We've got a research group that wants a six-axis planetary robot arm as a laboratory model: the sort a rover or lander would use to pick up samples and set instruments on the ground. They want to practise with it on Earth, so it has to work under full gravity. We build these to order for single customers, about two a year, and each customer will want to take joints off, look at them and put them back without cutting or unsoldering the cables.

It has to carry 2.5 kg at the tool face with the arm stretched out level, and reach 1 m from the shoulder with the tool pointing straight down. Slow is fine: 0.7°/s at every joint. The arm with its cables should weigh no more than 5.5 kg, stand not counted. It runs on 24 V and may draw 24 W. If the power goes, it must stay where it is with the load on. It should swing at least 140° to either side, and we need each joint's true angle at its output to about 0.01°. The lab is at room temperature, but there will be fine soil dust about. No tool yet, just a blank on the end.

It comes with its own stand, which bolts to the customer's floor stand with six M8 on a 184 mm circle. When not in use the arm rests its weight on the stand, not on its gears, and the whole thing takes no more than 1.1 by 0.5 m of floor. We have a general machine shop with mills, lathes, saws, a press brake, welding and printers, and the usual outside suppliers for castings, plating, laser work, tube work, circuit boards, gears, motors and bearings.

**Design reasoning**

**What the load asks of each joint**

1. *Link lengths.* With the tool pointing down, only the two links count towards reach. I take 604 mm from shoulder to elbow and 500 mm from elbow to wrist centre, so 1,104 mm. The tool face is another 77 mm out, so the level arm is 1,181 mm long.

2. *Shoulder pitch (J2) is the worst case.* The payload gives 2.5 × 9.81 × 1.181 = 29 Nm. About 2.7 kg of arm beyond J2, centred some 0.75 m out, adds 20 Nm. The total is 49 to 50 Nm.

3. *The other joints.* The elbow (J3) sees 2.5 × 9.81 × 0.577 = 14 Nm from the payload and about 5 Nm from the forearm and wrist. The wrist sees 2.5 × 9.81 × 0.077 = 1.9 Nm, under 3 Nm with its own weight. J1 turns about a vertical axis and lifts nothing, but its bearings take the full 50 Nm as tilt.

**An elbow that passes straight**

4. *Forearm beside the upper arm.* With both links in one plane, the elbow stops before it is folded. I set the upper tube 105 mm to one side of J1, and the elbow brings the forearm back by the same 105 mm. J3 then turns 320°, from folded, through straight, to 140° the other way. The price is up to 7 Nm of twist in the upper tube, with the tool turned sideways: 7,000 / 1,830 mm³ = 4 MPa.

5. *Cranked forearm.* J4, J5 and J6 cross at one point, which keeps the payload's lever on them short. J5's body has to stand beside that point, so the forearm tube steps out by 89 mm in two 18° bends.

**50 Nm from a 22 mm motor**

6. *Two gear stages in line.* The 22 mm planetary gearhead gives 1 Nm, far short by itself. Behind it goes a size 17 strain-wave set of 120:1, good for 51 Nm average and 70 Nm repeated peak. The size 14 set is good for 14 Nm average, which fails at J2 and J3 but suits J4 to J6. J1 takes the large size for its wider bearings. So there are two joint sizes, three of each.

| | J1–J3 | J4–J6 |
|---|---|---|
| Needed | 50 Nm at J2 | under 3 Nm |
| Rated / peak | 51 / 70 Nm | 14 / 20 Nm |
| Total ratio | 369.5 × 120 = 44,340 | 246 × 100 = 24,600 |
| Gearhead torque at peak, before losses | 70 / 120 = 0.58 of 1 Nm | 20 / 100 = 0.20 of 0.3 Nm |
| Gearhead speed at 0.7°/s | 14 of 20 rpm | 12 of 20 rpm |
| Output bearing pair | 50 × 62 × 6 | 40 × 50 × 6 |

7. *Short joints.* The titanium output shaft is a bell that reaches 12 mm back over the flexible cup of the large set, so the angle scale lies round the cup and not in front of it. A matched angular pair takes the tilt. A ring nut clamps its outer rings. The output flange clamps the inner ones through a shim ground to the measured gap.

8. *Thrust stays out of the gearhead.* The wave generator pushes with up to about 83 N. A small ball bearing in the motor carrier takes that both ways, and the coupling only slides on the gearhead's flatted shaft.

9. *Holding without power.* J1 to J3 have a passive hysteresis brake on the motor: 1.5 mNm × 44,340 = 66 Nm at the joint. It needs no wire. It costs torque all the time: with friction, 1.8 of the motor's 6.4 mNm. The rest still gives 70 Nm at an assumed 34% efficiency. The wrist relies on gear friction.

10. *Angle at the output.* A magnetic scale with 2 mm poles sits on each output shaft. Its sensor board is screwed to a flat on the housing, under a cover that comes off without disturbing the calibration.

**Links light enough to lift**

11. *Tubes.* Both are 6061-T6, 27 mm across, with 2 mm wall above the elbow and 1.5 mm below. At the shoulder socket the upper tube sees 46 Nm, and 46,000 / 915 mm³ = 50 MPa, or about 150 MPa at the edge of a rivet hole, against a yield of about 275 MPa. Stiffness, not strength, sets the wall.

12. *End pieces.* Fittings, brackets and collar are 7075-T6, which doesn't arc-weld well. The tubes are therefore bonded 25 mm deep and held by three rivets an end.

13. *Open backs.* From J2 on, each motor pokes out of the link that carries its joint. That gives a driver a straight way to most screws and lets the joint come out motor last.

**Cables past six joints**

14. *Outside, in braid.* The motors fill the centres of the joints. With these gearmotors, a hollow joint would need the motor alongside, with a belt or another gear stage. Three bundles serve two joints each, with slack loops at the moving axes. Each joint uses twelve cores, so a bundle fills 24 ways of a 25-way plug. The blanked way differs on each plug and stops a mix-up.

**A stand that carries the parked arm**

15. *Beam and two cradles.* The arm folds over a beam that ends 643 mm from J1. The elbow housing lies in an acetal bed 596 mm out, and the last housing lies on a taller rest beside the pedestal. A brace under the beam takes the load back to the box wall.

16. *Split pedestal.* The cone widens downward and would block a straight driver under J1's flange. The flange is therefore a separate head, screwed to J1 first and then plugged into the cone.

**Making two a year**

- Joint pieces, pedestal and head: turned from bar, then drilled or milled. Six of each joint piece a year don't justify a casting pattern.
- Brackets and fittings: milled from solid on all sides.
- Forearm tube: bent in temper T4, then aged to T6. Upper tube: sawn and drilled.
- Box, bench plate and brace: cut from aluminium plate, with threads in the edges.
- Saddles and sensor covers: milled acetal. Shims and side vanes: laser-cut.
- Bought: strain-wave sets, gearmotors, bearings, scales, magnets, J2's optical encoder, connectors and fasteners. Confirm the strain-wave hole patterns on the supplier's drawings before cutting metal.

**Assembly and service**

1. Bond scale, vane and magnets to each output shaft; add the bearings and lower it into the housing.
2. Fit ring nut and dust seal, measure the gap, grind the shim, fit the flange.
3. Fit cup and circular spline, then the motor unit, turning it slowly. Run the joint in.
4. Bond and rivet the tubes on a jig. Bolt up box, brace, bench plate and cradles.
5. Screw J1 to the pedestal head, plug that into the cone and screw it from inside. Bolt the pedestal down.
6. Build outward, each bracket before the joint it carries. One screw in each bracket needs a ball-end driver.
7. Lay and tie the harnesses, plug in motors and sensors, close the covers, calibrate.

To remove a joint, first take off what it carries. Then take off the sensor cover, unplug motor and sensor, free all cables tied or staked to the joint, and take out its screws. J2's encoder comes off first, since it doesn't pass the pilot bore. For J1 the pedestal has to come off the bench, because the head's screws are reached through its foot.

**Check against the brief**

| Target | Verdict |
|---|---|
| 2.5 kg at full stretch | Not shown for J2: 49 to 50 of 51 Nm is too close on an estimated arm mass. Mass and centre are to be worked out with the harness; above 51 Nm the links must get lighter. The bearings' tilt capacity is to be confirmed. A payload centred 50 mm beyond the tool face adds 1.2 Nm and can pass the average rating, though not the peak |
| 1 m reach, tool down | Met, 1,104 mm |
| 0.7°/s | Gearheads have the speed; to be tested under load. To keep them within their torque at peak, the strain-wave sets need 58% efficiency at J1 to J3 and 67% at J4 to J6; ask their supplier |
| Arm up to 5.5 kg | Not sure yet: an estimated 4.6 kg plus 0.4 kg of harness leaves under a tenth; to be worked out piece by piece, then weighed |
| 24 V, 24 W | Open until the controller is counted. With every motor at its own limit, the motors would take 0.87 A × 24 V = 20.9 W and the sensors 0.51 A × 5 V = 2.6 W. The 0.5 W left is too little for six drives and the 5 V supply, so the controller must also cap the motors' summed current at 0.75 A, or 18 W, which isn't in the model yet. That feeds J1 to J3 and one wrist joint at their limits; other heavily loaded joints wait their turn. It leaves 3.4 W for the controller's own losses, which are to be measured; if they are higher, the cap comes down |
| Holds without power | J1 to J3 met, 66 against 50 Nm; J4 to J6 to be tested |
| ±140° swing | Met, ±160° |
| 0.01° at the output | To be tested; it means dividing each pole by 400 to 490. The scale can also sit 0.03 mm off centre, an error of 0.06 to 0.07°, which calibration against a finer reference must remove |
| Dust | PTFE lip seal at each output; to be tested. The sensor boards' seats and J2's optical encoder still need a seal |
| Joints off without cutting or unsoldering cables | Met. J2 to J6 unplug; J1's contacts must be pushed out of their plug housing, which doesn't pass the hole in the pedestal |
| Floor stand | Met, six M8 on 184 mm |
| Parked on the stand | The housings of J3 and J6 lie on the cradles, but the brakes can lock torque into the gears. The controller must ease J2 and J3 until they carry none; to be tested |
| 1.1 × 0.5 m | Met: bench 796 mm long, and about 365 mm from plug hoods to elbow motor. The rest is room for cable loops |
| Two a year | Met; no piece needs a mould or a casting pattern |

Two trade-offs I accept, the first and the last, and one point that stays open:

- The slim upper tube lets the tip sag about 11 mm under the payload alone, so the controller must correct for it.
- The tilt capacity of the thin bearings must be confirmed with their supplier before release; if it falls short of 50 Nm, the large joints need stronger bearings.
- The sensor chips and J2's encoder are commercial grades, fine in this lab but to be screened before any cold test.

design.py (build123d, millimetres) builds the pieces and their assembly, and ends with product, the parts list, where each made piece names the folder of its shop programs. Its other words: bodies: what moves as one, the first standing still; joins: how the copies of a body hold; joints: a tree, each at 0 in the pose drawn; couples: gears, screws, belts and cables; order: each copy with the way it comes from, and how far; show: about six seconds of the product at work; stands: false if it is held, hung or bolted down; mounted: what a wall, door or bench holds; yearly: how many are made in a year; spec: the ratings, loads, sizes and flows of such a product; drives: what moves each axis; tools: tool points with their payload; unit: two parts of one bought reducer or screw; harnesses: wires and cables with their ends, holds and runs, cut to length. Part 1 of 3:

FILE: design.py
"""Lightweight six-axis planetary arm, laboratory model, on its bench with two parking cradles."""

from collections import defaultdict
from math import acos, asin, atan2, cos, degrees, hypot, radians, sin, sqrt, tan
from types import SimpleNamespace as Sizes

from build123d import *


# ---------------------------------------------------------------- standard parts
PITCH = {1.6: 0.35, 2: 0.4, 2.5: 0.45, 3: 0.5, 4: 0.7, 5: 0.8, 6: 1, 8: 1.25}  # ISO metric coarse
CORE = {1.6: 1.25, 2: 1.6, 2.5: 2.05, 3: 2.5, 4: 3.3, 5: 4.2, 6: 5, 8: 6.8}  # tap drills
CLEAR = {1.6: 1.8, 2: 2.4, 2.5: 2.9, 3: 3.4, 4: 4.5, 5: 5.5, 6: 6.6, 8: 9}  # ISO 273 medium
HEAD = {1.6: 3, 2: 3.8, 2.5: 4.5, 3: 5.5, 4: 7, 5: 8.5, 6: 10, 8: 13}  # ISO 4762
KEY = {1.6: 1.5, 2: 1.5, 2.5: 2, 3: 2.5, 4: 3, 5: 4, 6: 5, 8: 6}
WASHER = {4: (4.3, 9, 0.8), 5: (5.3, 10, 1), 8: (8.4, 16, 1.6)}  # ISO 7089: bore, outside, thickness
SINK_M2 = 4.5  # head of an ISO 10642 M2
SHAFT_KEY = Sizes(w=2, l=8, in_shaft=1.2, in_hub=1)  # DIN 6885 A 2 x 2 x 8
CIRCLIP = Sizes(t=0.8, groove=7.6, slot=0.9, back=1.5, lug=3.2, lug_w=2.4, gap=1.8, hole=1.2)  # DIN 471 8 x 0.8
DEEP_GROOVE = Sizes(w=5, ring_t=1.45, shield=0.3, shoulder=1)  # ball bearings 6800 and 6802
RIVET = Sizes(d=2.4, hole=2.5, head=5, bulb=3.5, mandrel=1.55, angles=(0, 120, 240), back=11.5)
SLIP = 0.03  # taken off a pilot, or added to a dowel's free hole
GRIP = 0.02  # taken off the hole that a dowel is pressed into
RIM_PLAY = 0.05  # taken off an output flange's rim
LEAD = 0.4  # lead-in chamfers

# ---------------------------------------------------------------- joints
# A joint's frame: z runs from motor to output, z = 0 is the seat of the circular spline, the sensor looks from +x.
LIP = 1.5  # housing and carrier each reach this far over the circular spline
CARRIER_T = 2  # flange, motor plate and pilot of the motor carrier
INPUT_D = 8  # keyed bore of the wave generator
COUPLING = Sizes(lip=0.8, gap=0.4, tip=1.8, play=0.05)  # lip behind its bearing, air behind that, end past the wave generator
BEARING_W = 6
# A bearing ring is up to 0.12 under its width, so the gap over a pair is 0.47 to 0.77. The shim is ground to the measured gap plus the nip, 0.79 at most.
SHIM = Sizes(gap=0.5, nip=0.02, sheet=0.91)
SEAL_SEAT = Sizes(mouth=0.3, groove=1.1, w=0.9, land=0.6)  # plain mouth and groove over the nut's diameter; the groove's width, and the land above it
SEAL = Sizes(t=0.85, lead=0.3, grip=0.04, pinch=0.2, lip=0.4)  # dust seal: its rim and lead-in, over its groove, under its hub, thickness of the lip
NUT_PITCH = 0.5
RELIEF_W = 1.1  # thread relief
SLOT_W, SLOT_DEEP, SLOT_ANGLE = 4, 1.2, 20  # spanner slots of the ring nut
CUP_SCREWS, CLAMP_T = 6, 2  # the flexspline's screws, and the clamp under their heads
CLAMP_BORE, CLAMP_RIM = 6, 4.5  # the clamp is this much wider than the boss, clear of the diaphragm
CUP_PIN = Sizes(d=3, angles=(90, 270), short=0.2)  # two dowels share the torque with those screws, and end short of the clamp
MOTOR_ANGLES = (60, 180, 300)  # face screws of the gearhead
LINK_SCREWS, DOWEL_ANGLES = 12, (15, 195)
MOUNT_T = 3  # the flange by which a link carries a joint
BOARD_L, BOARD_W, BOARD_T, BOARD_M, BOARD_PITCH = 22, 11, 1.6, 1.6, 17  # the sensor board and its two screws
TRACK_Y = 1.5  # the scale's track lies this far above the board's middle, the index track as far below
INDEX = Sizes(cube=2, x=5.2, lead=3)  # magnet; its switch from the board's middle; degrees short of the switch at the end of the range
FOLDED_OVERRUN = 4  # degrees; the elbow parks almost folded, so its magnet for that end stands this much further on
# Side vane on the index track: its sensor from the board's middle, its arc, and the degrees from the first end of the range to its edge, the joint's home
VANE = Sizes(t=1.9, under_scale=0.4, x=-3.3, arc=160, home=155)
SENSOR_PINS = ("+5V", "GND", "SIN", "COS", "SIDE", "LIMIT")
FLAT_DEEP, WINDOW_L, WINDOW_W, WINDOW_R = 2, 13.4, 6.4, 1.7  # seat of the sensor board
WINDOW_MARGIN = 0.2  # all copper under the board stays this far inside the window, more than the board's play on its screws
PLUG_WAY = (9, 0.6)  # a shallow flat on which the sensor's plug slides in: length from the board's middle, depth
COVER_W, COVER_ANGLE = 14, 27
COVER_EAR = Sizes(t=2.3, angle=41, screw=35, root=2)  # the lower ends that take its screws
# Width, height over the flat and reach past the board of the rooms for board, screw heads, wires and plug. The last ends 0.3 behind the plug and so locks it in
COVER_ROOMS = ((BOARD_L + 0.6, BOARD_T + 0.4, 0), (BOARD_PITCH + HEAD[BOARD_M] + 0.6, BOARD_T + BOARD_M + 0.3, 0), (9.6, BOARD_T + 2.2, 6), (9.6, BOARD_T + 3.4, -0.65))
COVER_R = 1.3  # corners of those rooms


def joint_sizes(**given):
    j = Sizes(**given)
    j.mount = j.spline_w + CARRIER_T  # from the spline's seat back to the carrying link
    j.rim_d = j.spline_d + 3
    j.hub_z = -j.spline_w - j.hub_out  # back of the wave generator
    j.cup_stack = j.boss_t + CLAMP_T
    number, bore, outside = j.input_bearing
    j.input = Sizes(name=f"{j.name} input", number=number, d=bore, od=outside, z=j.hub_z - DEEP_GROOVE.w, nut_d=outside + 1, nut_t=j.hub_out - 0.8,
                    inner_land=bore + 2 * DEEP_GROOVE.shoulder, outer_land=outside - 2 * DEEP_GROOVE.shoulder)
    j.motor_z = j.input.z - COUPLING.lip - COUPLING.gap - CARRIER_T
    j.brake_z = j.motor_z - j.gear_l
    j.motor_end = j.brake_z - j.brake_l - j.motor_l
    j.nut_z = j.bearing_z + 2 * BEARING_W
    j.nut_d = j.bearing_od + 1
    j.shaft_top = j.nut_z + 2
    j.flange_z = j.face - j.flange_t
    j.top = j.flange_z - 0.5
    j.seal_z = j.top - SEAL_SEAT.land - SEAL_SEAT.w
    j.nut_t = j.seal_z - j.nut_z
    j.inner_land = j.bearing_d + 2 * j.ring_t  # shoulders touch one bearing ring only
    j.outer_land = j.bearing_od - 2 * j.ring_t + 0.8
    j.scale_bore = j.inner_land - 1
    j.scale_seat = j.scale_bore - 0.06
    j.scale_z = j.bell_z + INDEX.cube
    j.sensor_z = j.scale_z + j.scale_w / 2 - TRACK_Y
    j.flat = j.d / 2 - FLAT_DEEP
    j.hole_angles = [j.first_hole + 360 * k / j.spline_holes for k in range(j.spline_holes)]
    j.keeper_angles = [j.hole_angles[k] for k in j.keepers]
    j.mount_angles = [a for a in j.hole_angles if a not in j.keeper_angles]
    return j


LARGE = joint_sizes(
    name="Large", d=66, neck=2, face=40, flange_d=66, flange_t=5, link_pcd=59, link_m=3, dowel=3, floor=3, cover_t=8,
    ratio=120, spline_d=60, spline_w=6.5, step_d=48, step_l=2.5, spline_pcd=54, spline_holes=16, first_hole=18.75, keepers=(4, 5, 10, 15),  # cup set CSG-17-2A
    pitch_d=43.2, cup_l=20, boss_d=27.2, boss_t=3, cup_bore=10, cup_pcd=19, cup_m=5, pin_pcd=21.5, hub_d=18, hub_l=20.7, hub_out=6, input_bearing=(6802, 15, 24),
    bearing_d=50, bearing_od=62, ring_t=2, ball=3.2, balls=30, bearing_z=17, web_t=6, cup_room=46,
    scale_d=57.3, bell_z=8, scale_w=4, shaft_pcd=38, shaft_m=4, shaft_screws=8, recess_d=26, shaft_floor=27.5,
    pilot_d=42, can_d=28, gear_d=22, gear_l=40, gear_boss=10, gear_pcd=17, gear_shaft=4, gear_shaft_l=12,
    brake_l=5, motor_d=22, motor_l=32, encoder_l=6, rated=51, peak=70, amps=0.23)  # N m at the joint, and the current that gives the peak
SMALL = joint_sizes(
    name="Small", d=56, neck=None, face=34, flange_d=57, flange_t=4, link_pcd=51, link_m=2.5, dowel=2.5, floor=2, cover_t=4.5,
    ratio=100, spline_d=50, spline_w=6, step_d=38, step_l=2, spline_pcd=44, spline_holes=8, first_hole=0, keepers=(0, 4),  # cup set CSG-14-2A
    pitch_d=35.6, cup_l=17.5, boss_d=23, boss_t=2.4, cup_bore=11, cup_pcd=17, cup_m=4, pin_pcd=18.5, hub_d=14, hub_l=18.5, hub_out=5, input_bearing=(6800, 10, 19),
    bearing_d=40, bearing_od=50, ring_t=1.6, ball=2.6, balls=30, bearing_z=13, web_t=5.5, cup_room=38,
    scale_d=47.1, bell_z=6.2, scale_w=4, shaft_pcd=30, shaft_m=3, shaft_screws=6, recess_d=20, shaft_floor=23.5,
    pilot_d=32, can_d=23, gear_d=16, gear_l=28, gear_boss=6, gear_pcd=12, gear_shaft=3, gear_shaft_l=10,
    brake_l=0, motor_d=17, motor_l=16, encoder_l=3, rated=14, peak=20, amps=0.06)  # torques and current
# Each joint is rated at its set's limit for average torque, and peaks within its limit for repeated peaks. The large set lasts
# 10,000 hours at 31 N m and 2,000 rpm; here it turns at 14 rpm, which at 51 N m gives 10,000 x (31 / 51)^3 x 2,000 / 14 = 320,000 hours.
SHAFT_FLAT = 0.5  # depth of the flat on a gearhead's shaft; 1 N m presses the large one's edge with 135 MPa
ADAPTER_D, ADAPTER_L, ADAPTER_FLOOR, ADAPTER_SCREW_Z = 36, 18, 4, 6
ADAPTER_SLOT = Sizes(w=13, deep=ADAPTER_FLOOR + 0.5)  # clears the motor's tags by 2 and lets their leads out under the encoder
MOTOR_TAG = Sizes(x=7, y=4, w=2, t=0.4, l=3, eye=1)  # the two solder tags on the rear cap of J2's motor
OPTICAL = Sizes(w=30, tall=26.1, t=18.3, base_t=2.5, pcd=19.05, m=2.5, tilt=18, shaft=3, shaft_l=15)  # HEDS 5540 outline
LATCH = Sizes(x=10, t=1, w=5, l=7, barb=0.5, ramp=2, play=0.05)  # the two clips of that encoder's base
RECEPTACLE = Sizes(w=19.5, t=8.5, l=20, wall=0.9, mouth=6.2, pitch=2.5, cell=(3, 2, 4), back=7, tie=7.5)  # JST SM, 6 ways, beside the motors of J3 to J6

# ---------------------------------------------------------------- links
UPPER_L, FORE_L = 604, 500  # J2 to J3, J3 to the wrist centre
SHOULDER_PITCH, FOREARM_PITCH, TOOL_ROLL = 19.5, 176.2, 32
ELBOW_OPEN = 180 - FOREARM_PITCH + SHOULDER_PITCH  # from folded
ELBOW_TRAVEL = 320  # from folded, through straight, to 140 the other way
RANGES = {"J1": [-160, 160], "J2": [-30 - SHOULDER_PITCH, 150 - SHOULDER_PITCH], "J3": [ELBOW_OPEN - ELBOW_TRAVEL, ELBOW_OPEN], "J4": [-160, 160], "J5": [-210, 30], "J6": [-160, 160]}
PEDESTAL = Sizes(h=94.5, foot_d=96, foot_t=3.5, low_d=57, top_d=46, wall=2, pcd=76, bolts=(-90, -45, 45, 90, 135, -135), dowel_pcd=80, dowel=4, root=0.8, hole_d=12, hole_z=19, hole_angle=72, clock=-75)
# The pedestal's head plugs into the cone down to seat, on a lip through which it is screwed from below
PEDESTAL_HEAD = Sizes(neck=3, gap=0.1, seat=70, lip=5, bore=26, pcd=34, m=4, screws=8, thread=8.5, dowel=3, dowels=(22.5, 157.5), dowel_deep=5)
UPPER_TUBE = Sizes(d=27, wall=2)
FORE_TUBE = Sizes(d=27, wall=1.5, bend_r=130, first=144, second=412)  # the bends' corners, from J3
SOCKET_L, SOCKET_WALL, GLUE_GAP = 25, 1.5, 0.1  # the tubes are bonded with epoxy and riveted
SKIRT = 4  # a link reaches this far over the output flange that it sits on
BRACKET_BLEND, FITTING_BLEND, BRACKET_WALL, HEAD_ROOM = 5, 12, 2, 4
KEY_HOLE = 3.2  # lets a straight driver through a bracket's roof
# A bracket: a barrel on one joint's output, and a flared mouth that carries the next. rim: where its back is cut away.
SHOULDER_BRACKET = Sizes(on=LARGE, carries=LARGE, d=70, bore=66.5, mouth_d=67, flare=2, reach=37.5, h=33, clock=240, rim=((-36, 6), (11, 25), (23, 72)), rim_r=24)
ELBOW_BRACKET = Sizes(on=LARGE, carries=SMALL, d=72, bore=67, mouth_d=54, flare=14.5, reach=37.5, h=33, clock=270, rim=((-37, 5), (14, 27), (21, 72)), rim_r=12)
WRIST_BRACKET = Sizes(on=SMALL, carries=SMALL, d=61, bore=57, mouth_d=54, flare=6, reach=32, h=28, clock=180, rim=((-31, 5), (11, 18), (16, 62)), rim_r=12)
# A fitting: a barrel with a blended tube socket at the height drop. Its open end rises from low at the slope.
SHOULDER_FITTING = Sizes(joint=LARGE, tube=UPPER_TUBE, d=72, bore=67, drop=19, low=16, slope=20, clock=None)
ELBOW_FITTING = Sizes(joint=LARGE, tube=UPPER_TUBE, d=64, bore=60.5, drop=23.5, low=9, slope=32, clock=270)
WRIST_FITTING = Sizes(joint=SMALL, tube=FORE_TUBE, d=54, bore=50.5, drop=19, low=7, slope=33, clock=90)
CRANK = WRIST_FITTING.drop + SMALL.mount + SMALL.face + WRIST_BRACKET.h
SPIGOT_L, COLLAR_ROOT = 2, 2
DISC_D, DISC_CROWN_D, DISC_CROWN = 58, 45, 0.8
UPPER_START, UPPER_END = SHOULDER_FITTING.d / 2, UPPER_L - ELBOW_FITTING.d / 2
FORE_START, FORE_END = ELBOW_BRACKET.reach + SMALL.mount + SMALL.face + SMALL.floor, FORE_L - WRIST_FITTING.d / 2
FORE_BEND = degrees(atan2(CRANK, FORE_TUBE.second - FORE_TUBE.first))

# ---------------------------------------------------------------- bench and cradles
BENCH = Sizes(side=305, t=25.4, corner=9, rear=185, beam_w=42, end=643, paddle=516, paddle_w=118, root=24, bolt_pcd=184, edge_pitch=62, edge_holes=5, pin=(-80, -74))
BEAM_BOLTS = (274, 405, 536)
MOTOR_WELL = (30, 3)  # diameter and depth of the pocket under J1's encoder
BOX = Sizes(side=296, wall=19.05, sheet=12.7, h=335, bolt_pitch=100)
BOX_IN = BOX.side - 2 * BOX.wall
DECK_W = BOX.side - 2 * BOX.sheet - 10
PANEL = Sizes(margin=20, deep=3, r=10, port=(0, -135, 140), holes=((-90, -52, 19), (-48, -58, 10), (40, -58, 10), (80, -52, 19)))  # holes: across, from the top, diameter
SOCKET_X, SOCKET_Z = (-65, 0, 65), 55  # base connectors
DSUB = Sizes(l=53, w=12.5, pitch=47, body=(39, 11), deep=10, shell=(38.4, 8.2), flange=1, stand=6)  # D-sub, shell size B
HOOD = Sizes(w=40, t=15, ear=5, straight=18, l=40, neck=16, r=2, wall=0.4, play=0.05)  # metal hood of a D-sub plug, shell size B
JACK_POST = Sizes(flats=4.75, l=5.8, stud=4.5, thread=4)  # M3, takes the screws of a D-sub hood
BRACE = Sizes(t=19.05, end=558, nose=35, web=55, post=45, foot=325, r=12, bolts=(-40, -165, -290))
EARTH_STUD = (-70, 40)  # on the box's side wall
TOP = BOX.h + BENCH.t
GUSSET = Sizes(foot_w=64, front=56, back=22, foot_t=10, w=54, knee=23, top_w=15, h=70, t=8, bolt_x=24, bolt_y=(-47, 15))
POST = Sizes(w=12, t=10, low=12, top=118, head_l=36, head_t=4, root=12, bolts=(19, 58), head_bolt=11.5, recess_w=8.5, recess_y=8, recess_r=1.7)
BED_PLAY = 0.2  # a bed's radius over that of the housing that lies in it
TALL_SADDLE = Sizes(w=37, l=36, h=19, corner=4.5, plate_t=8, notch_w=14, notch_floor=14, notch_r=4.5, lead_r=32, lead_floor=9, lead_w=12, lead_angle=8, spine_w=18, spine_h=11, rest_w=10, rest_t=8, rest_h=20)
LOW_BASE = Sizes(t=5, h=19, w=42, l=38, root=8, outline=((11, -35), (60, 17), (60, 33)), bolts=((0, -24), (-50, 23), (50, 23)), seat_d=13, saddle_bolt=10)
LOW_SADDLE = Sizes(h=51, r=LARGE.d / 2 + BED_PLAY, x=16, floor=28, corner=5, bevel=7, bevel_angle=30, lip_l=5.5, lip_h=(LARGE.d - LARGE.rim_d) / 2)
# Parking: the arm folds, the housing of J3 lies in the low saddle and that of J6 on the tall one.
SHOULDER_Z = PEDESTAL.h + LARGE.mount + LARGE.face + SHOULDER_BRACKET.h
PARK_ELBOW_Z, PARK_WRIST_Z = LOW_BASE.h + LOW_SADDLE.floor + LARGE.d / 2, POST.top + TALL_SADDLE.rest_h + SMALL.d / 2
PARK_SHOULDER = degrees(asin((PARK_ELBOW_Z - SHOULDER_Z) / UPPER_L))  # 9.1 degrees below level
PARK_FOREARM = 180 - degrees(asin((PARK_WRIST_Z - PARK_ELBOW_Z) / FORE_L))  # the elbow is 0.8 degrees open
PARK_ELBOW_X = UPPER_L * cos(radians(PARK_SHOULDER))
LOW_AT = (round(PARK_ELBOW_X - LOW_SADDLE.x, 1), 58)
TALL_AT = (95, -68)
PARK_WRIST_X, REST_Y = PARK_ELBOW_X + FORE_L * cos(radians(PARK_FOREARM)), TALL_AT[1] + (TALL_SADDLE.l - TALL_SADDLE.rest_t - POST.t) / 2
PARK_WRIST = degrees(atan2(TALL_AT[0] - PARK_WRIST_X, -REST_Y))  # J5 swings the bare housing of J6 over the rest, short of its tie

# ---------------------------------------------------------------- cable ties
TIE_W, TIE_T, TIE_HEAD = 2.5, 0.9, 4
TWO_JOINTS, WRIST_BUNDLE, ONE_JOINT, ONE_SENSOR = 6.4, 5.6, 5.2, 3  # across the braided bundles
PEDESTAL_TIE_Z, HOUSING_TIE_Z, UPPER_TIES, LOOP_TIE, FORE_TIES = 79, 26, (85, 280, 485, 514, 530), (118, -15), ((275, 100), (444, 90))
LACING_W = 6
TIE_MOUNT = Sizes(w=9, t=1.2, eye_w=5)  # bonded with epoxy behind the bundle
PEDESTAL_MOUNT = (-100, 44)  # angle and height
STAKE_ANGLE, LEAD_ANGLE, LEAD_SIDE = 22, 32, 56  # this far round the housing from its plug a sensor's lead is staked or tied, and comes along the side

UP, DOWN = (Align.CENTER, Align.CENTER, Align.MIN), (Align.CENTER, Align.CENTER, Align.MAX)
FLIP = Rot(180, 0, 0)


# ---------------------------------------------------------------- sketch and hole helpers
def ring(pcd, angles):
    """Points on a bolt circle: at the given angles, or so many evenly spaced."""
    angles = [360 * k / angles for k in range(angles)] if isinstance(angles, int) else angles
    return [(pcd / 2 * cos(radians(a)), pcd / 2 * sin(radians(a))) for a in angles]


def chamfered(outline):
    """A closed turned outline of (diameter, z) corners; a third number chamfers that corner."""
    points = []
    for k, (d, z, *size) in enumerate(outline):
        for other in (outline[k - 1], outline[(k + 1) % len(outline)]) if size else ():
            share = size[0] / hypot((other[0] - d) / 2, other[1] - z)
            points.append((d + (other[0] - d) * share, z + (other[1] - z) * share))
        if not size:
            points.append((d, z))
    return points


def half_section(outline):
    with BuildSketch(Plane.XZ) as sketch:
        Polygon(*[(d / 2, z) for d, z in chamfered(outline)], align=None)
    return sketch.sketch


def drill_depth(m, thread):
    return thread + 3 * PITCH[m]


def drilled(d, depth):
    """A flat-bottomed or through hole, down from each current location."""
    Cylinder(d / 2, depth, align=DOWN, mode=Mode.SUBTRACT)


def tapped(m, thread):
    """A blind tapped hole, down from each current location."""
    drilled(m, thread)
    drilled(CORE[m], drill_depth(m, thread))


def radial(r, angle, z):
    """A place on a cylinder, looking outward."""
    return Rot(0, 0, angle) * Pos(r, 0, z) * Rot(0, 90, 0)


def rivet_places(x, d, z=0, flip=0):
    """Round a tube that lies along x, looking outward."""
    return [Pos(x, 0, z) * Rot(a + flip, 0, 0) * Pos(0, 0, d / 2) for a in RIVET.angles]


def nearest(sketch, *points):
    return [sketch.vertices().sort_by_distance((*p, 0))[0] for p in points]


# ---------------------------------------------------------------- made pieces of a joint
def housing_outline(j):
    neck = [(j.rim_d, -LIP, 0.3), (j.rim_d, j.neck), (j.d, j.neck + 1.5)] if j.neck else [(j.d, -LIP, 0.5)]
    relief, land, mouth, groove, web = j.nut_z - RELIEF_W, j.top - SEAL_SEAT.land, j.nut_d + SEAL_SEAT.mouth, j.nut_d + SEAL_SEAT.groove, j.step_d + 0.3
    return [*neck, (j.d, j.top, 0.3), (mouth, j.top, 0.2), (mouth, land), (groove, land), (groove, j.seal_z), (j.nut_d, j.seal_z, SEAL_SEAT.mouth / 2),
            (j.nut_d, j.nut_z), (j.nut_d + 0.2, j.nut_z), (j.nut_d + 0.2, relief), (j.bearing_od, relief),
            (j.bearing_od, j.bearing_z), (j.outer_land, j.bearing_z), (j.outer_land, j.web_t), (web, j.web_t), (web, 0, LEAD), (j.spline_d, 0), (j.spline_d, -LIP, 0.3)]


def cover_screws(j, r):
    return [radial(r, a, j.sensor_z) for a in (-COVER_EAR.screw, COVER_EAR.screw)]


def housing(j):
    with BuildPart() as part:
        revolve(half_section(housing_outline(j)), Axis.Z)
        with Locations((0, 0, j.web_t)), PolarLocations(j.spline_pcd / 2, j.spline_holes, j.first_hole):
            drilled(3, j.web_t)  # tapped for the circular spline
        seat = Plane.YZ.offset(j.flat).shift_origin((j.flat, 0, j.sensor_z))
        with BuildSketch(seat):
            Rectangle(j.d, BOARD_W + 0.3)
        extrude(amount=FLAT_DEEP, mode=Mode.SUBTRACT)
        with Locations((j.d / 2, 0, j.sensor_z)):
            Box(2 * PLUG_WAY[1], j.d, PLUG_WAY[0], align=UP, mode=Mode.SUBTRACT)
        with BuildSketch(seat):  # the sensor's heads look through here at the scale
            RectangleRounded(WINDOW_L, WINDOW_W, WINDOW_R)
        extrude(amount=-4.5, mode=Mode.SUBTRACT)
        with Locations(seat), PolarLocations(BOARD_PITCH / 2, 2):
            drilled(BOARD_M, 4.5)
        with Locations(*cover_screws(j, j.d / 2)):
            drilled(2, 5)
    return part.part


def shaft_outline(j):
    seat = j.scale_z + j.scale_w
    return [(j.cup_room, j.bell_z, LEAD), (j.scale_seat, j.bell_z, LEAD), (j.scale_seat, seat), (j.inner_land, seat), (j.inner_land, j.bearing_z), (j.bearing_d, j.bearing_z),
            (j.bearing_d, j.shaft_top, LEAD), (j.recess_d + 2, j.shaft_top), (j.recess_d + 2, j.shaft_floor), (j.cup_bore, j.shaft_floor), (j.cup_bore, j.cup_l, LEAD), (j.cup_room, j.cup_l)]


def shaft_dowel(j):
    return ring(j.shaft_pcd, [180 / j.shaft_screws])


def cup_pins(j):
    return ring(j.pin_pcd, CUP_PIN.angles)


def output_shaft(j):
    """A bell that reaches back over the flexspline and carries scale and bearings"""
    with BuildPart() as part:
        revolve(half_section(shaft_outline(j)), Axis.Z)
        with PolarLocations(j.cup_pcd / 2, CUP_SCREWS):
            Hole(j.cup_m / 2)
        with Locations(*cup_pins(j)):
            Hole((CUP_PIN.d - GRIP) / 2)
        with PolarLocations(j.shaft_pcd / 2, j.shaft_screws):
            Hole(j.shaft_m / 2)
        with Locations(*shaft_dowel(j)):
            Hole((j.dowel - GRIP) / 2)
    return part.part


def flange_outline(j):
    hub, floor = j.nut_z + SHIM.gap, j.shaft_top + 1.5
    return [(0, j.shaft_top), (j.bearing_d + SLIP, j.shaft_top), (j.bearing_d + SLIP, hub, 0.3), (j.inner_land, hub, 0.3), (j.inner_land, j.flange_z),
            (j.flange_d - RIM_PLAY, j.flange_z, 0.3), (j.flange_d - RIM_PLAY, j.face, LEAD), (j.recess_d, j.face, LEAD), (j.recess_d, floor), (0, floor)]


def output_flange(j):
    with BuildPart() as part:
        revolve(half_section(flange_outline(j)), Axis.Z)
        with Locations((0, 0, j.face)):
            with PolarLocations(j.shaft_pcd / 2, j.shaft_screws):
                CounterBoreHole(CLEAR[j.shaft_m] / 2, HEAD[j.shaft_m] / 2 + 0.5, j.shaft_m + 0.3)
            with PolarLocations(j.link_pcd / 2, LINK_SCREWS):
                Hole(j.link_m / 2)
            with Locations(*ring(j.link_pcd, DOWEL_ANGLES)):
                Hole((j.dowel - GRIP) / 2)
            with Locations(*shaft_dowel(j)):
                Hole((j.dowel + SLIP) / 2)
    return part.part


def nut_outline(j):
    return [(j.outer_land, 0), (j.nut_d, 0, LEAD), (j.nut_d, j.nut_t, LEAD), (j.outer_land, j.nut_t)]


def ring_nut(j):
    """Clamps the outer rings of the output bearings, or that of the input bearing"""
    with BuildPart() as part:
        revolve(half_section(nut_outline(j)), Axis.Z)
        with Locations((0, 0, j.nut_t)), PolarLocations(j.nut_d / 2, 4, SLOT_ANGLE):
            Box(10, SLOT_W, SLOT_DEEP, align=DOWN, mode=Mode.SUBTRACT)
    return part.part


def shim(j):
    """Ground to suit each bearing pair, so that the flange closes the inner rings to their preload before it seats on the shaft"""
    with BuildPart() as part:
        Cylinder(j.inner_land / 2, SHIM.gap + SHIM.nip, align=UP)
        Hole(j.bearing_d / 2 + 0.1)
    return part.part


def seal_outline(j):
    d, lip = j.nut_d + SEAL_SEAT.groove + SEAL.grip, j.inner_land - SEAL.pinch
    return [(lip, 0), (d, 0, SEAL.lead), (d, SEAL.t), (j.outer_land, SEAL.t), (lip, SEAL.lip)]


def dust_seal(j):
    """Its rim springs 0.4 into the housing's plain groove above the thread; its lip beds in on the output flange's hub"""
    with BuildPart() as part:
        revolve(half_section(seal_outline(j)), Axis.Z)
    return part.part


def clamp_outline(j):
    t, d, rim = CLAMP_T, j.cup_bore - SLIP, j.boss_d + CLAMP_RIM
    return [(CLAMP_BORE, 0), (rim, 0), (rim, t, LEAD), (d, t), (d, j.cup_stack + 3, LEAD), (CLAMP_BORE, j.cup_stack + 3)]


def cup_clamp(j):
    """Washer ring for the flexspline's screws; its spigot centres the cup on the shaft"""
    with BuildPart() as part:
        revolve(half_section(clamp_outline(j)), Axis.Z)
        with PolarLocations(j.cup_pcd / 2, CUP_SCREWS):
            Hole(CLEAR[j.cup_m] / 2)
    return part.part


def carrier_outline(j):
    back, plate, i, relief = -j.spline_w, j.motor_z + CARRIER_T, j.input, j.hub_z - RELIEF_W
    return [(j.gear_boss, j.motor_z, 0.3), (j.can_d, j.motor_z, LEAD), (j.can_d, -j.mount - CARRIER_T), (j.pilot_d - SLIP, -j.mount - CARRIER_T, LEAD), (j.pilot_d - SLIP, -j.mount),
            (j.rim_d, -j.mount, 0.3), (j.rim_d, back + LIP, 0.3), (j.spline_d, back + LIP, 0.3), (j.spline_d, back), (j.cup_room, back), (j.cup_room, back - 0.5),
            (i.nut_d, back - 0.5, 0.3), (i.nut_d, j.hub_z), (i.nut_d + 0.2, j.hub_z), (i.nut_d + 0.2, relief), (i.od, relief), (i.od, i.z), (i.outer_land, i.z), (i.outer_land, plate), (j.gear_boss, plate)]


def motor_carrier(j):
    """Carries the gearhead, and the input bearing that takes the wave generator's thrust both ways."""
    with BuildPart() as part:
        revolve(half_section(carrier_outline(j)), Axis.Z)
        with PolarLocations(j.spline_pcd / 2, j.spline_holes, j.first_hole):
            Hole(CLEAR[3] / 2)
        with Locations((0, 0, j.motor_z + CARRIER_T)), Locations(*ring(j.gear_pcd, MOTOR_ANGLES)):
            CounterSinkHole(CLEAR[2] / 2, SINK_M2 / 2, counter_sink_angle=90)
    return part.part


def coupling_sizes(j):
    """From the back of the wave generator."""
    rear = -DEEP_GROOVE.w - COUPLING.lip
    return Sizes(rear=rear, broached=rear + 3 * j.gear_shaft, key=j.hub_l / 2, groove=j.hub_l + CIRCLIP.t + COUPLING.play, end=j.hub_l + COUPLING.tip,
                 core=j.gear_shaft - 2 * SHAFT_FLAT, relief=j.gear_shaft + 0.2)


def coupling_outline(j):
    c, i, d = coupling_sizes(j), j.input, INPUT_D - 0.01
    return [(c.core, c.rear, SHAFT_FLAT + 0.3), (i.inner_land, c.rear, 0.2), (i.inner_land, -DEEP_GROOVE.w), (i.d, -DEEP_GROOVE.w), (i.d, -0.2, 0.3), (d, -0.2),
            (d, c.groove - CIRCLIP.slot), (CIRCLIP.groove, c.groove - CIRCLIP.slot), (CIRCLIP.groove, c.groove), (d, c.groove), (d, c.end, 0.3),
            (c.relief, c.end), (c.relief, c.broached), (c.core, c.broached)]


def d_bore(j):
    d = j.gear_shaft + COUPLING.play
    with BuildSketch() as sketch:
        Circle(d / 2)
        with Locations((d / 2, 0)):
            Rectangle(2 * SHAFT_FLAT, d, mode=Mode.SUBTRACT)
    return sketch.sketch


def input_coupling(j):
    """Runs in the input bearing and is keyed to the wave generator. Its D bore slides on the gearhead's shaft, whose whole flat drives it"""
    c = coupling_sizes(j)
    with BuildPart() as part:
        revolve(half_section(coupling_outline(j)), Axis.Z)
        extrude(d_bore(j), amount=c.end, both=True, mode=Mode.SUBTRACT)
        with BuildSketch(Plane(radial(INPUT_D / 2, 0, c.key))):
            SlotOverall(SHAFT_KEY.l, SHAFT_KEY.w)
        extrude(amount=-SHAFT_KEY.in_shaft, mode=Mode.SUBTRACT)
    return part.part


def sector(bore, outside, start, end):
    """Part of a ring, under half a turn."""
    with BuildSketch() as sketch:
        Circle(outside / 2)
        Circle(bore / 2, mode=Mode.SUBTRACT)
        Polygon((0, 0), *ring(2 * outside, (start, (start + end) / 2, end)), align=None, mode=Mode.INTERSECT)
    return sketch.sketch


def vane_outline(j):
    return sector(j.scale_bore, j.scale_d - VANE.under_scale, 0, VANE.arc)


def side_vane(j):
    """Bonded beside the scale. It stands before the board's reflective sensor on one side of the joint's home, and not on the other"""
    with BuildPart() as part:
        extrude(vane_outline(j), amount=VANE.t)
    return part.part


def cover_outline(j):
    ear_d = j.d + 2 * COVER_EAR.t
    with BuildSketch() as sketch:
        add(sector(j.d, j.d + 2 * j.cover_t, -COVER_ANGLE, COVER_ANGLE))
        add(sector(j.d, ear_d, -COVER_EAR.angle, COVER_EAR.angle))
        fillet(nearest(sketch, *ring(ear_d, (-COVER_ANGLE, COVER_ANGLE))), COVER_EAR.root)
    return sketch.sketch


def sensor_cover(j):
    with BuildPart() as part:
        extrude(cover_outline(j), amount=COVER_W / 2, both=True)
        for width, height, way_out in COVER_ROOMS:  # the wires' room is open toward the output
            with BuildSketch(Plane.YZ):
                with Locations((0, way_out / 2)):
                    RectangleRounded(width, BOARD_W + 0.3 + way_out, COVER_R)
            extrude(amount=j.flat + height, mode=Mode.SUBTRACT)
        with Locations((0, 0, -j.sensor_z)), Locations(*cover_screws(j, j.d / 2 + COVER_EAR.t + LEAD)):
            CounterSinkHole(CLEAR[2] / 2, SINK_M2 / 2 + LEAD, counter_sink_angle=90)
    return part.part


def make_sensor_board():
    with BuildPart() as part:
        with BuildSketch():
            RectangleRounded(BOARD_L, BOARD_W, COVER_R)
        extrude(amount=BOARD_T)
        with PolarLocations(BOARD_PITCH / 2, 2):
            Hole(CLEAR[BOARD_M] / 2)
    return part.part


ADAPTER_OUTLINE = [(ADAPTER_SLOT.w, -ADAPTER_FLOOR), (ADAPTER_D, -ADAPTER_FLOOR, 0.5), (ADAPTER_D, ADAPTER_L - ADAPTER_FLOOR, 0.5),
                   (LARGE.motor_d + 0.05, ADAPTER_L - ADAPTER_FLOOR, LEAD), (LARGE.motor_d + 0.05, 0), (ADAPTER_SLOT.w, 0)]


def make_encoder_adapter():
    with BuildPart() as part:
        revolve(half_section(ADAPTER_OUTLINE), Axis.Z)
        with Locations((0, 0, -ADAPTER_FLOOR)):
            Box(ADAPTER_D, ADAPTER_SLOT.w, ADAPTER_SLOT.deep, align=(Align.MIN, Align.CENTER, Align.MIN), mode=Mode.SUBTRACT)
        with PolarLocations(OPTICAL.pcd / 2, 2, 90):
            drilled(OPTICAL.m, ADAPTER_FLOOR)
        with Locations(radial(ADAPTER_D / 2, -90, ADAPTER_SCREW_Z)):
            drilled(3, 8)
    return part.part


# ---------------------------------------------------------------- bought pieces of a joint
def circular_spline(j):
    with BuildPart() as part:
        Cylinder(j.spline_d / 2 - 0.005, j.spline_w, align=DOWN)
        chamfer(part.edges().filter_by(GeomType.CIRCLE), 0.3)
        Cylinder(j.step_d / 2, j.step_l, align=UP)
        Hole(j.pitch_d / 2 + 0.05)
        with PolarLocations(j.spline_pcd / 2, j.spline_holes, j.first_hole):
            Hole(1.75)
    return part.part


def flexspline(j):
    d, boss = j.pitch_d - 0.3, j.cup_l - j.boss_t
    with BuildPart() as part:
        revolve(half_section([(j.cup_bore, j.cup_l), (j.boss_d, j.cup_l), (j.boss_d, j.cup_l - 1), (d - 0.5, j.cup_l - 1, 1.8), (d - 0.5, 0.5), (d, 0), (d, -j.spline_w),
                              (d - 1.5, -j.spline_w), (d - 1.5, j.cup_l - 1.5, 1.5), (j.boss_d, j.cup_l - 1.5), (j.boss_d, boss), (j.cup_bore, boss)]), Axis.Z)
        with PolarLocations(j.cup_pcd / 2, CUP_SCREWS):
            Hole(CLEAR[j.cup_m] / 2)
        with Locations(*cup_pins(j)):
            Hole((CUP_PIN.d + SLIP) / 2)
    return part.part


def wave_generator(j):
    """Its keyed hub is the set's own Oldham coupling; as one solid"""
    ball, track = 0.07 * j.pitch_d, 0.41 * j.pitch_d
    with BuildPart() as part:
        Cylinder(j.pitch_d / 2 - 1, j.spline_w - 0.3, align=DOWN)
        with BuildSketch(Plane.XY.offset(-j.spline_w)):  # gap between the races of its thin bearing
            Circle(track + 0.4 * ball)
            Circle(track - 0.4 * ball, mode=Mode.SUBTRACT)
        extrude(amount=j.spline_w / 2, mode=Mode.SUBTRACT)
        with Locations((0, 0, -j.spline_w / 2)), PolarLocations(track, 23):
            Sphere(ball / 2)
        with Locations((0, 0, j.hub_z)):
            Cylinder(j.hub_d / 2, j.hub_l, align=UP)
            Hole(INPUT_D / 2)
            Box(INPUT_D / 2 + SHAFT_KEY.in_hub, SHAFT_KEY.w, j.hub_l, align=(Align.MIN, Align.CENTER, Align.MIN), mode=Mode.SUBTRACT)
    return part.part


def input_inner_ring(j):
    with BuildPart() as part:
        Cylinder(j.input.d / 2 + DEEP_GROOVE.ring_t, DEEP_GROOVE.w, align=UP)
        Hole(j.input.d / 2)
    return part.part


def input_outer_ring(j):
    """With balls and shields as one solid"""
    b, od = DEEP_GROOVE, j.input.od
    bore, land = j.input.d + 2 * b.ring_t + 0.1, od - 2 * b.ring_t
    with BuildPart() as part:
        revolve(half_section([(bore, b.shield), (land, b.shield), (land, 0), (od, 0), (od, b.w), (land, b.w), (land, b.w - b.shield), (bore, b.w - b.shield)]), Axis.Z)
    return part.part


def bearing_ring(j, bore, outside):
    with BuildPart() as part:
        with BuildSketch(Plane.XZ) as section:
            with Locations(((bore + outside) / 4, BEARING_W / 2)):
                Rectangle((outside - bore) / 2, BEARING_W)
            chamfer(section.vertices(), 0.3)
            with Locations(((j.bearing_d + j.bearing_od) / 4, BEARING_W / 2)):
                Circle(j.ball / 2 + 0.03, mode=Mode.SUBTRACT)
        revolve(axis=Axis.Z)
    return part.part


def inner_ring(j):
    return bearing_ring(j, j.bearing_d, j.inner_land)


def outer_ring(j):
    return bearing_ring(j, j.bearing_od - 2 * j.ring_t, j.bearing_od)


def bearing_balls(j):
    track = (j.bearing_d + j.bearing_od) / 4
    with BuildPart() as part:
        with BuildSketch(Plane.XZ):  # cage
            with Locations((track, BEARING_W / 2 + 0.2 * j.ball)):
                Rectangle(0.35 * j.ball, 0.8 * j.ball)
        revolve(axis=Axis.Z)
        with Locations((0, 0, BEARING_W / 2)), PolarLocations(track, j.balls):
            Sphere(j.ball / 2)
    return part.part


def scale_ring(j):
    with BuildPart() as part:
        Cylinder(j.scale_d / 2, j.scale_w, align=UP)
        Hole(j.scale_bore / 2)
    return part.part


def make_index_magnet():
    with BuildPart() as part:
        Box(INDEX.cube, INDEX.cube, INDEX.cube, align=UP)
    return part.part


def gearhead(j):
    with BuildPart() as part:
        Cylinder(j.gear_d / 2, j.gear_l, align=DOWN)
        chamfer(part.edges().filter_by(GeomType.CIRCLE), 0.3)
        Cylinder((j.gear_boss - SLIP) / 2, 1.5, align=UP)
        with Locations(*ring(j.gear_pcd, MOTOR_ANGLES)):
            drilled(2, 5)
        Hole(j.gear_shaft / 2 + 0.03, 6)
    return part.part


def gear_shaft(j):
    with BuildPart() as part:
        with Locations((0, 0, -5.9)):
            Cylinder(j.gear_shaft / 2 - 0.005, j.gear_shaft_l + 5.9, align=UP)
        chamfer(part.edges().group_by(Axis.Z)[-1], 0.3)
        with Locations((j.gear_shaft / 2, 0, j.gear_shaft_l)):
            Box(2 * SHAFT_FLAT, j.gear_shaft, j.gear_shaft_l - CARRIER_T, align=DOWN, mode=Mode.SUBTRACT)
    return part.part


def can(d, length):
    with BuildPart() as part:
        Cylinder(d / 2, length, align=DOWN)
        chamfer(part.edges().filter_by(GeomType.CIRCLE), 0.4)
    return part.part


def make_large_brake():
    """A permanent-magnet hysteresis brake on the motor's shaft, which the motor drives through"""
    return can(LARGE.motor_d, LARGE.brake_l)


def motor(j):
    return can(j.motor_d, j.motor_l)


def motor_encoder(j):
    return can(j.motor_d, j.encoder_l)


def make_motor_rear_shaft():
    return can(OPTICAL.shaft - SLIP, OPTICAL.shaft_l)


def make_motor_tag():
    t = MOTOR_TAG
    with BuildPart() as part:
        Box(t.w, t.t, t.l, align=DOWN)
        with Locations(Plane.XZ), Locations((0, t.eye - t.l)):
            Hole(t.eye / 2)
    return part.part


def optical_outline():
    with BuildSketch() as sketch:
        Circle(OPTICAL.w / 2)
        Rectangle(OPTICAL.tall - 6, OPTICAL.w, align=(Align.MIN, Align.CENTER))
    return sketch.sketch


def latch_section(play=0, room=0):
    """Both clips from the side; with play and room to bend, their pockets."""
    c, root = LATCH, -OPTICAL.base_t
    back, front, hook = c.x - c.t - room, c.x + play, root - c.l
    with BuildSketch(Plane.XZ) as sketch:
        Polygon((back, root), (back, hook - c.ramp - play), (front, hook - c.ramp - play), (front + c.barb, hook), (front, hook), (front, root), align=None)
        mirror(about=Plane.YZ)
    return sketch.sketch


def make_optical_encoder_base():
    with BuildPart() as part:
        extrude(optical_outline(), amount=-OPTICAL.base_t)
        extrude(latch_section(), amount=LATCH.w / 2, both=True)
        Hole(5)
        with PolarLocations(OPTICAL.pcd / 2, 2, 90):
            Hole(CLEAR[OPTICAL.m] / 2)
    return part.part


def make_optical_encoder():
    """Clips on its base and hides the two screws."""
    with BuildPart() as part:
        extrude(optical_outline(), amount=-OPTICAL.t)
        split(bisect_by=Plane.XY.offset(-OPTICAL.base_t), keep=Keep.BOTTOM)
        chamfer(part.edges().group_by(Axis.Z)[0], 1)
        with Locations((OPTICAL.tall - 9, 0, -OPTICAL.t)):  # rib of the cover
            Box(2.5, OPTICAL.w - 3, 2)
        with Locations((OPTICAL.tall - 4, 0, -OPTICAL.t / 2)):  # shroud of the five pins
            Box(8, 16, 9)
            with Locations((4, 0, 0)):
                Box(12.4, 13.6, 5.6, mode=Mode.SUBTRACT)
        with Locations((0, 0, -OPTICAL.t)):
            Cylinder(6, 1.2, mode=Mode.SUBTRACT)
        extrude(latch_section(LATCH.play, 2 * LATCH.barb), amount=LATCH.w / 2 + LATCH.play, both=True, mode=Mode.SUBTRACT)
        drilled(OPTICAL.shaft, OPTICAL.t - 3)  # hub of the code wheel
        with PolarLocations(OPTICAL.pcd / 2, 2, 90):
            drilled(HEAD[OPTICAL.m] + 1, OPTICAL.base_t + OPTICAL.m + 0.5)
    return part.part


def make_ribbon_socket():
    """The harness ends in this receptacle, crimped on the bench; the plug of the motor's ribbon latches in its mouth. Without its latch"""
    s = RECEPTACLE
    with BuildPart() as part:
        Box(s.t, s.w, s.l, align=UP)
        Box(s.t - 2 * s.wall, s.w - 2 * s.wall, s.mouth, align=UP, mode=Mode.SUBTRACT)
        with Locations((0, 0, s.l)), GridLocations(0, s.pitch, 1, 6):
            Box(*s.cell, align=DOWN, mode=Mode.SUBTRACT)
    return part.part


# ---------------------------------------------------------------- links
def mount_holes(j):
    """The holes of a flange that carries joint j: pilot, screws, and room for the joint's own keeper screws, which clock it."""
    drilled(j.pilot_d, MOUNT_T)
    Cone(j.pilot_d / 2, j.pilot_d / 2 + LEAD, LEAD, align=DOWN, mode=Mode.SUBTRACT)
    with Locations(*ring(j.spline_pcd, j.mount_angles)):
        drilled(CLEAR[3], MOUNT_T)
    with Locations(*ring(j.spline_pcd, j.keeper_angles)):
        drilled(HEAD[3] + 0.3, MOUNT_T)


def floor_bore(j):
    return j.link_pcd - 10


def output_seat(j):
    """The skirt's bore and the floor's holes of a link that sits on the output flange of joint j."""
    drilled(j.flange_d, SKIRT)
    with Locations((0, 0, -SKIRT)):
        Cone(j.flange_d / 2 + LEAD, j.flange_d / 2, LEAD, align=UP, mode=Mode.SUBTRACT)
    with Locations((0, 0, j.floor)):
        drilled(floor_bore(j), j.floor)
        with PolarLocations(j.link_pcd / 2, LINK_SCREWS):
            drilled(CLEAR[j.link_m], j.floor)
        with Locations(*ring(j.link_pcd, DOWEL_ANGLES)):
            drilled(j.dowel + SLIP, j.floor)


def pedestal_d(z):
    p = PEDESTAL
    return p.low_d + (p.top_d - p.low_d) * (z - p.foot_t) / (p.h - MOUNT_T - p.foot_t)


PEDESTAL_BOLTS, PEDESTAL_DOWELS = ring(PEDESTAL.pcd, PEDESTAL.bolts), ring(PEDESTAL.dowel_pcd, 2)
CABLE_PORT = radial(pedestal_d(PEDESTAL.hole_z) / 2 + 0.3, PEDESTAL.hole_angle, PEDESTAL.hole_z)
HEAD_BOLTS, HEAD_DOWELS = ring(PEDESTAL_HEAD.pcd, PEDESTAL_HEAD.screws), ring(PEDESTAL_HEAD.pcd, PEDESTAL_HEAD.dowels)
CONE_TOP = PEDESTAL.h - MOUNT_T - PEDESTAL_HEAD.neck - PEDESTAL_HEAD.gap


def pedestal_outline():
    p, h = PEDESTAL, PEDESTAL_HEAD
    return [(p.low_d - 2 * p.wall, 0), (p.foot_d, 0), (p.foot_d, p.foot_t, 0.5), (p.low_d, p.foot_t), (pedestal_d(CONE_TOP), CONE_TOP), (LARGE.pilot_d, CONE_TOP, LEAD),
            (LARGE.pilot_d, h.seat), (h.bore, h.seat), (h.bore, h.seat - h.lip), (pedestal_d(h.seat - h.lip) - 2 * p.wall, h.seat - h.lip)]


def pedestal_head_outline():
    p, h, j = PEDESTAL, PEDESTAL_HEAD, LARGE
    flange, seam, can = p.h - MOUNT_T, CONE_TOP + h.gap, p.h + j.mount + j.motor_z - 0.5
    return [(h.bore, h.seat), (j.pilot_d - SLIP, h.seat, LEAD), (j.pilot_d - SLIP, seam), (p.top_d, seam), (p.top_d, flange, p.root), (j.rim_d, flange), (j.rim_d, p.h, 0.3),
            (j.pilot_d, p.h, LEAD), (j.pilot_d, flange), (j.can_d + 1, flange, LEAD), (j.can_d + 1, can), (h.bore, can)]


def make_pedestal_head():
    """The cone stands in the way of a driver under the flange. So the flange is a piece of its own, which is screwed to J1 first; its seam lies behind the screw heads"""
    p, h = PEDESTAL, PEDESTAL_HEAD
    with BuildPart() as part:
        revolve(half_section(pedestal_head_outline()), Axis.Z)
        with Locations(Pos(0, 0, p.h) * Rot(0, 0, p.clock)):
            mount_holes(LARGE)
        with Locations(*[Pos(x, y, h.seat) * FLIP for x, y in HEAD_BOLTS]):
            tapped(h.m, h.thread)
        with Locations(*[Pos(x, y, h.seat) * FLIP for x, y in HEAD_DOWELS]):
            drilled(h.dowel - GRIP, h.dowel_deep + 0.5)
            drilled(h.dowel - 0.2, h.dowel_deep + 1.5)
    return part.part

def make_pedestal():
    p, h = PEDESTAL, PEDESTAL_HEAD
    with BuildPart() as part:
        revolve(half_section(pedestal_outline()), Axis.Z)
        fillet(part.edges().filter_by(GeomType.CIRCLE).filter_by(lambda e: round(2 * e.radius, 2) == p.low_d), p.root)
        with Locations((0, 0, h.seat)):
            with Locations(*HEAD_BOLTS):
                drilled(CLEAR[h.m], h.lip)
            with Locations(*HEAD_DOWELS):
                drilled(h.dowel + SLIP, h.lip)
        with Locations((0, 0, p.foot_t)):
            with Locations(*PEDESTAL_BOLTS):
                drilled(CLEAR[4], p.foot_t)
            with Locations(*PEDESTAL_DOWELS):
                drilled(p.dowel + SLIP, p.foot_t)
        with Locations(CABLE_PORT):
            Hole(p.hole_d / 2, 6)
    return part.part


def mouth_r(b, x):
    return b.mouth_d / 2 + (b.reach - x) * tan(radians(b.flare))


def mouth_room(b):
    """Inside of a bracket's mouth, as (x, radius) from the flange back."""
    flange, heads, rim = b.reach - MOUNT_T, (b.carries.spline_pcd + HEAD[3] + 1) / 2, b.rim[2][0]
    return [(flange, heads), (flange - HEAD_ROOM, heads), (rim, mouth_r(b, rim) - BRACKET_WALL), (0, mouth_r(b, 0) - BRACKET_WALL)]


def bracket_mount(b):
    return Pos(b.reach, 0, b.h) * Rot(0, 90, 0) * Rot(0, 0, b.clock)


def roof_holes(b):
    """Over the two floor screws that lie under the mouth."""
    return ring(b.on.link_pcd, (-30, 30))


def bracket(b):
    axis, past = Axis((0, 0, b.h), (1, 0, 0)), b.reach + 2 * BRACKET_BLEND
    with BuildPart() as part:
        with Locations((0, 0, b.h)):
            Cylinder(b.d / 2, b.d + 8 * BRACKET_BLEND, rotation=(0, 0, 180))
        with BuildSketch(Plane.XZ, mode=Mode.PRIVATE) as mouth:
            Polygon((0, b.h), (past, b.h), (past, b.h + mouth_r(b, past)), (0, b.h + mouth_r(b, 0)), align=None)
        revolve(mouth.sketch, axis)
        fillet(part.edges().filter_by(GeomType.BSPLINE), BRACKET_BLEND)
        split(bisect_by=Plane.XY.offset(b.h - 1), keep=Keep.BOTTOM)  # above its middle only the mouth goes on
        revolve(mouth.sketch, axis)
        with BuildSketch(Plane.XZ) as side:
            Polygon((b.rim[0][0], -SKIRT), (b.reach, -SKIRT), (b.reach, b.rim[2][1]), *b.rim[::-1], align=None)
            fillet(nearest(side, b.rim[1]), b.rim_r)
        extrude(amount=b.d, both=True, mode=Mode.INTERSECT)
        with BuildPart(mode=Mode.SUBTRACT):
            with BuildSketch(Plane.XZ):
                Polygon((0, b.h), (b.reach - MOUNT_T, b.h), *[(x, b.h + r) for x, r in mouth_room(b)], align=None)
            revolve(axis=axis)
            Cylinder(b.bore / 2, b.h, rotation=(0, 0, 180), align=UP)
            split(bisect_by=Plane.XY.offset(b.on.floor), keep=Keep.TOP)
        output_seat(b.on)
        with Locations(bracket_mount(b)):
            mount_holes(b.carries)
        with Locations((0, 0, b.h + b.d / 2)), Locations(*roof_holes(b)):
            drilled(KEY_HOLE, b.d / 2)
    return part.part


def fitting_mount(f):
    return Rot(180, 0, 0) * Rot(0, 0, f.clock)


def socket_d(tube):
    return tube.d + 2 * SOCKET_WALL


def fitting_side(f):
    """What is kept of a fitting, seen across barrel and socket: (x, z) corners."""
    low, top, end = -SKIRT if f.clock is None else 0, f.drop + socket_d(f.tube) / 2 + 0.5, f.d / 2 + SOCKET_L
    back = -f.d / 2 - 1
    return [(back, low), (end, low), (end, top), (back + (top - f.low) / tan(radians(f.slope)), top), (back, f.low)]


def fitting_rivets(f):
    return rivet_places(f.d / 2 + SOCKET_L - RIVET.back, socket_d(f.tube), f.drop)


def fitting(f):
    mouth = Pos(f.d / 2 + SOCKET_L, 0, f.drop) * Rot(0, 90, 0)
    with BuildPart() as part:
        with Locations((0, 0, f.drop)):
            Cylinder(f.d / 2, socket_d(f.tube) + 4 * FITTING_BLEND, rotation=(0, 0, 180))
        with Locations(mouth):
            Cylinder(socket_d(f.tube) / 2, f.d / 2 + SOCKET_L, align=DOWN)
        fillet(part.edges().filter_by(GeomType.BSPLINE), FITTING_BLEND)
        with BuildSketch(Plane.XZ):
            Polygon(*fitting_side(f), align=None)
        extrude(amount=f.d, both=True, mode=Mode.INTERSECT)
        with Locations((0, 0, MOUNT_T)):
            Cylinder(f.bore / 2, f.d, rotation=(0, 0, 180), align=UP, mode=Mode.SUBTRACT)
        with Locations(mouth):
            drilled(f.tube.d + 2 * GLUE_GAP, SOCKET_L)
            drilled(f.tube.d - 2 * f.tube.wall, SOCKET_L + 6)
            Cone(f.tube.d / 2 + GLUE_GAP, f.tube.d / 2 + GLUE_GAP + LEAD, LEAD, align=DOWN, mode=Mode.SUBTRACT)
        with Locations(*fitting_rivets(f)):
            Hole(RIVET.hole / 2, 3)
        if f.clock is None:
            output_seat(f.joint)
        else:
            with Locations(fitting_mount(f)):
                mount_holes(f.joint)
    return part.part


UPPER_HOLES = [place for x in (SOCKET_L - RIVET.back, UPPER_END - UPPER_START - SOCKET_L + RIVET.back) for place in rivet_places(x, UPPER_TUBE.d)]
FORE_HOLES = [*rivet_places(SOCKET_L - RIVET.back, FORE_TUBE.d, flip=-90), *rivet_places(FORE_END - FORE_START - SOCKET_L + RIVET.back, FORE_TUBE.d, CRANK)]


def make_upper_tube():
    with BuildPart() as part:
        with BuildSketch(Plane.YZ):
            Circle(UPPER_TUBE.d / 2)
            Circle(UPPER_TUBE.d / 2 - UPPER_TUBE.wall, mode=Mode.SUBTRACT)
        extrude(amount=UPPER_END - UPPER_START)
        with Locations(*UPPER_HOLES):
            Hole(RIVET.hole / 2, 3)
    return part.part


def make_forearm_tube():
    t = FORE_TUBE
    with BuildPart() as part:
        with BuildLine(Plane.XZ):
            FilletPolyline((0, 0), (t.first - FORE_START, 0), (t.second - FORE_START, CRANK), (FORE_END - FORE_START, CRANK), radius=t.bend_r)
        with BuildSketch(Plane.YZ):
            Circle(t.d / 2)
            Circle(t.d / 2 - t.wall, mode=Mode.SUBTRACT)
        sweep()
        with Locations(*FORE_HOLES):
            Hole(RIVET.hole / 2, 3)
    return part.part


COLLAR_TOP = SMALL.floor + SOCKET_L
COLLAR_OUTLINE = [(SMALL.recess_d - 4, -SPIGOT_L), (SMALL.recess_d - SLIP, -SPIGOT_L, LEAD), (SMALL.recess_d - SLIP, 0), (SMALL.flange_d, 0), (SMALL.flange_d, SMALL.floor, 0.3),
                  (socket_d(FORE_TUBE), SMALL.floor, COLLAR_ROOT), (socket_d(FORE_TUBE), COLLAR_TOP, 0.3), (FORE_TUBE.d + 2 * GLUE_GAP, COLLAR_TOP, LEAD), (FORE_TUBE.d + 2 * GLUE_GAP, SMALL.floor), (SMALL.recess_d - 4, SMALL.floor)]
COLLAR_RIVETS = [radial(socket_d(FORE_TUBE) / 2, a + 90, COLLAR_TOP - RIVET.back) for a in RIVET.angles]
DISC_OUTLINE = [(0, -SPIGOT_L), (SMALL.recess_d - SLIP, -SPIGOT_L, LEAD), (SMALL.recess_d - SLIP, 0), (DISC_D, 0), (DISC_D, SMALL.floor, 0.3),
                (DISC_CROWN_D, SMALL.floor), (DISC_CROWN_D, SMALL.floor + DISC_CROWN, 0.3), (0, SMALL.floor + DISC_CROWN)]


def flanged(outline, rivets=()):
    """A turned piece that is screwed and dowelled to a small joint's output."""
    with BuildPart() as part:
        revolve(half_section(outline), Axis.Z)
        with PolarLocations(SMALL.link_pcd / 2, LINK_SCREWS):
            Hole(CLEAR[SMALL.link_m] / 2)
        with Locations(*ring(SMALL.link_pcd, DOWEL_ANGLES)):
            Hole((SMALL.dowel + SLIP) / 2)
        for place in rivets:
            with Locations(place):
                Hole(RIVET.hole / 2, 3)
    return part.part


def make_forearm_collar():
    return flanged(COLLAR_OUTLINE, COLLAR_RIVETS)


def make_end_disc():
    return flanged(DISC_OUTLINE)


# ---------------------------------------------------------------- bench
EDGE_THREAD = 14  # depth of the threads in plates' edges
BOX_BOLTS = (-BOX.bolt_pitch, 0, BOX.bolt_pitch)
BENCH_EDGE_HOLES = [Rot(0, 0, side) * Pos(BENCH.side / 2, (k - 2) * BENCH.edge_pitch, -BENCH.t / 2) * Rot(0, 90, 0) for side in (90, 180, 270) for k in range(BENCH.edge_holes)]
GUSSET_BOLTS = [(side * GUSSET.bolt_x, y) for side in (-1, 1) for y in GUSSET.bolt_y]
DECK_SEAT, BEAM_SEAT, WALL_SEAT = (18, 9.6), (17, 12), (11, 6.5)  # counterbores: diameter, depth


def bench_outline():
    b, half = BENCH, BENCH.side / 2
    outer = [(-half, -half), (half, -half), (b.end, 0), (b.end, b.paddle_w), (b.paddle, b.paddle_w), (b.rear, half), (-half, half)]
    with BuildSketch() as sketch:
        Polygon(*outer[:2], (half, 0), *outer[2:5], (b.paddle, b.beam_w), (b.rear, b.beam_w), *outer[5:], align=None)
        chamfer(nearest(sketch, *outer), b.corner)
        fillet(nearest(sketch, (b.paddle, b.beam_w), (b.rear, b.beam_w)), b.root)
        fillet(nearest(sketch, (half, 0)), 10)
    return sketch.sketch


def make_bench_plate():
    with BuildPart() as part:
        extrude(bench_outline(), amount=-BENCH.t)
        with PolarLocations(BENCH.bolt_pcd / 2, 6):
            CounterBoreHole(CLEAR[8] / 2, DECK_SEAT[0] / 2, DECK_SEAT[1])
        with Locations(*[(x, BENCH.beam_w / 2) for x in BEAM_BOLTS]):
            CounterBoreHole(CLEAR[8] / 2, BEAM_SEAT[0] / 2, BEAM_SEAT[1])
        drilled(*MOTOR_WELL)
        with Locations(*PEDESTAL_BOLTS):
            tapped(4, 10)
        with Locations(TALL_AT), Locations(*GUSSET_BOLTS):
            tapped(4, 10)
        with Locations(LOW_AT), Locations(*LOW_BASE.bolts):
            tapped(5, 12)
        with Locations(*PEDESTAL_DOWELS, BENCH.pin):
            drilled(PEDESTAL.dowel - GRIP, 8)
            drilled(PEDESTAL.dowel - 0.2, 9)
        with Locations(*BENCH_EDGE_HOLES):
            tapped(8, EDGE_THREAD)
    return part.part


BRACE_L = BRACE.end - BOX.side / 2
BRACE_TOP_HOLES = [Pos(x - BOX.side / 2, 0, BRACE.t / 2) * Rot(-90, 0, 0) for x in BEAM_BOLTS]
BRACE_SIDE_HOLES = [Pos(0, y, BRACE.t / 2) * Rot(0, -90, 0) for y in BRACE.bolts]


def brace_outline():
    b = BRACE
    slope = (b.foot - b.nose) / (BRACE_L - b.t)
    strut = b.web * hypot(1, slope) + 5  # upright depth of the slanting leg
    with BuildSketch() as sketch:
        Polygon((0, 0), (0, -b.foot), (b.t, -b.foot), (BRACE_L, -b.nose), (BRACE_L, 0), align=None)
        chamfer(nearest(sketch, (BRACE_L, 0)), 5)
        with BuildSketch(mode=Mode.SUBTRACT) as window:
            Polygon((b.post, -b.web), (b.post, strut - b.nose - slope * (BRACE_L - b.post)), (BRACE_L - (strut + b.web - b.nose) / slope, -b.web), align=None)
            fillet(window.vertices(), b.r)
    return sketch.sketch


def make_brace():
    with BuildPart() as part:
        extrude(brace_outline(), amount=BRACE.t)
        with Locations(*BRACE_TOP_HOLES):
            tapped(8, EDGE_THREAD)
        with Locations(*BRACE_SIDE_HOLES):
            tapped(6, EDGE_THREAD)
    return part.part


WALL_BOLTS = [*[(y, z) for y in BOX_BOLTS for z in (BOX.sheet / 2, BOX.h - BOX.sheet / 2)], *[(side * (DECK_W + BOX.sheet) / 2, BOX.h / 2 + z) for side in (-1, 1) for z in BOX_BOLTS]]
WALL_BRACE_BOLTS = [(BENCH.beam_w / 2, BOX.h + z) for z in BRACE.bolts]
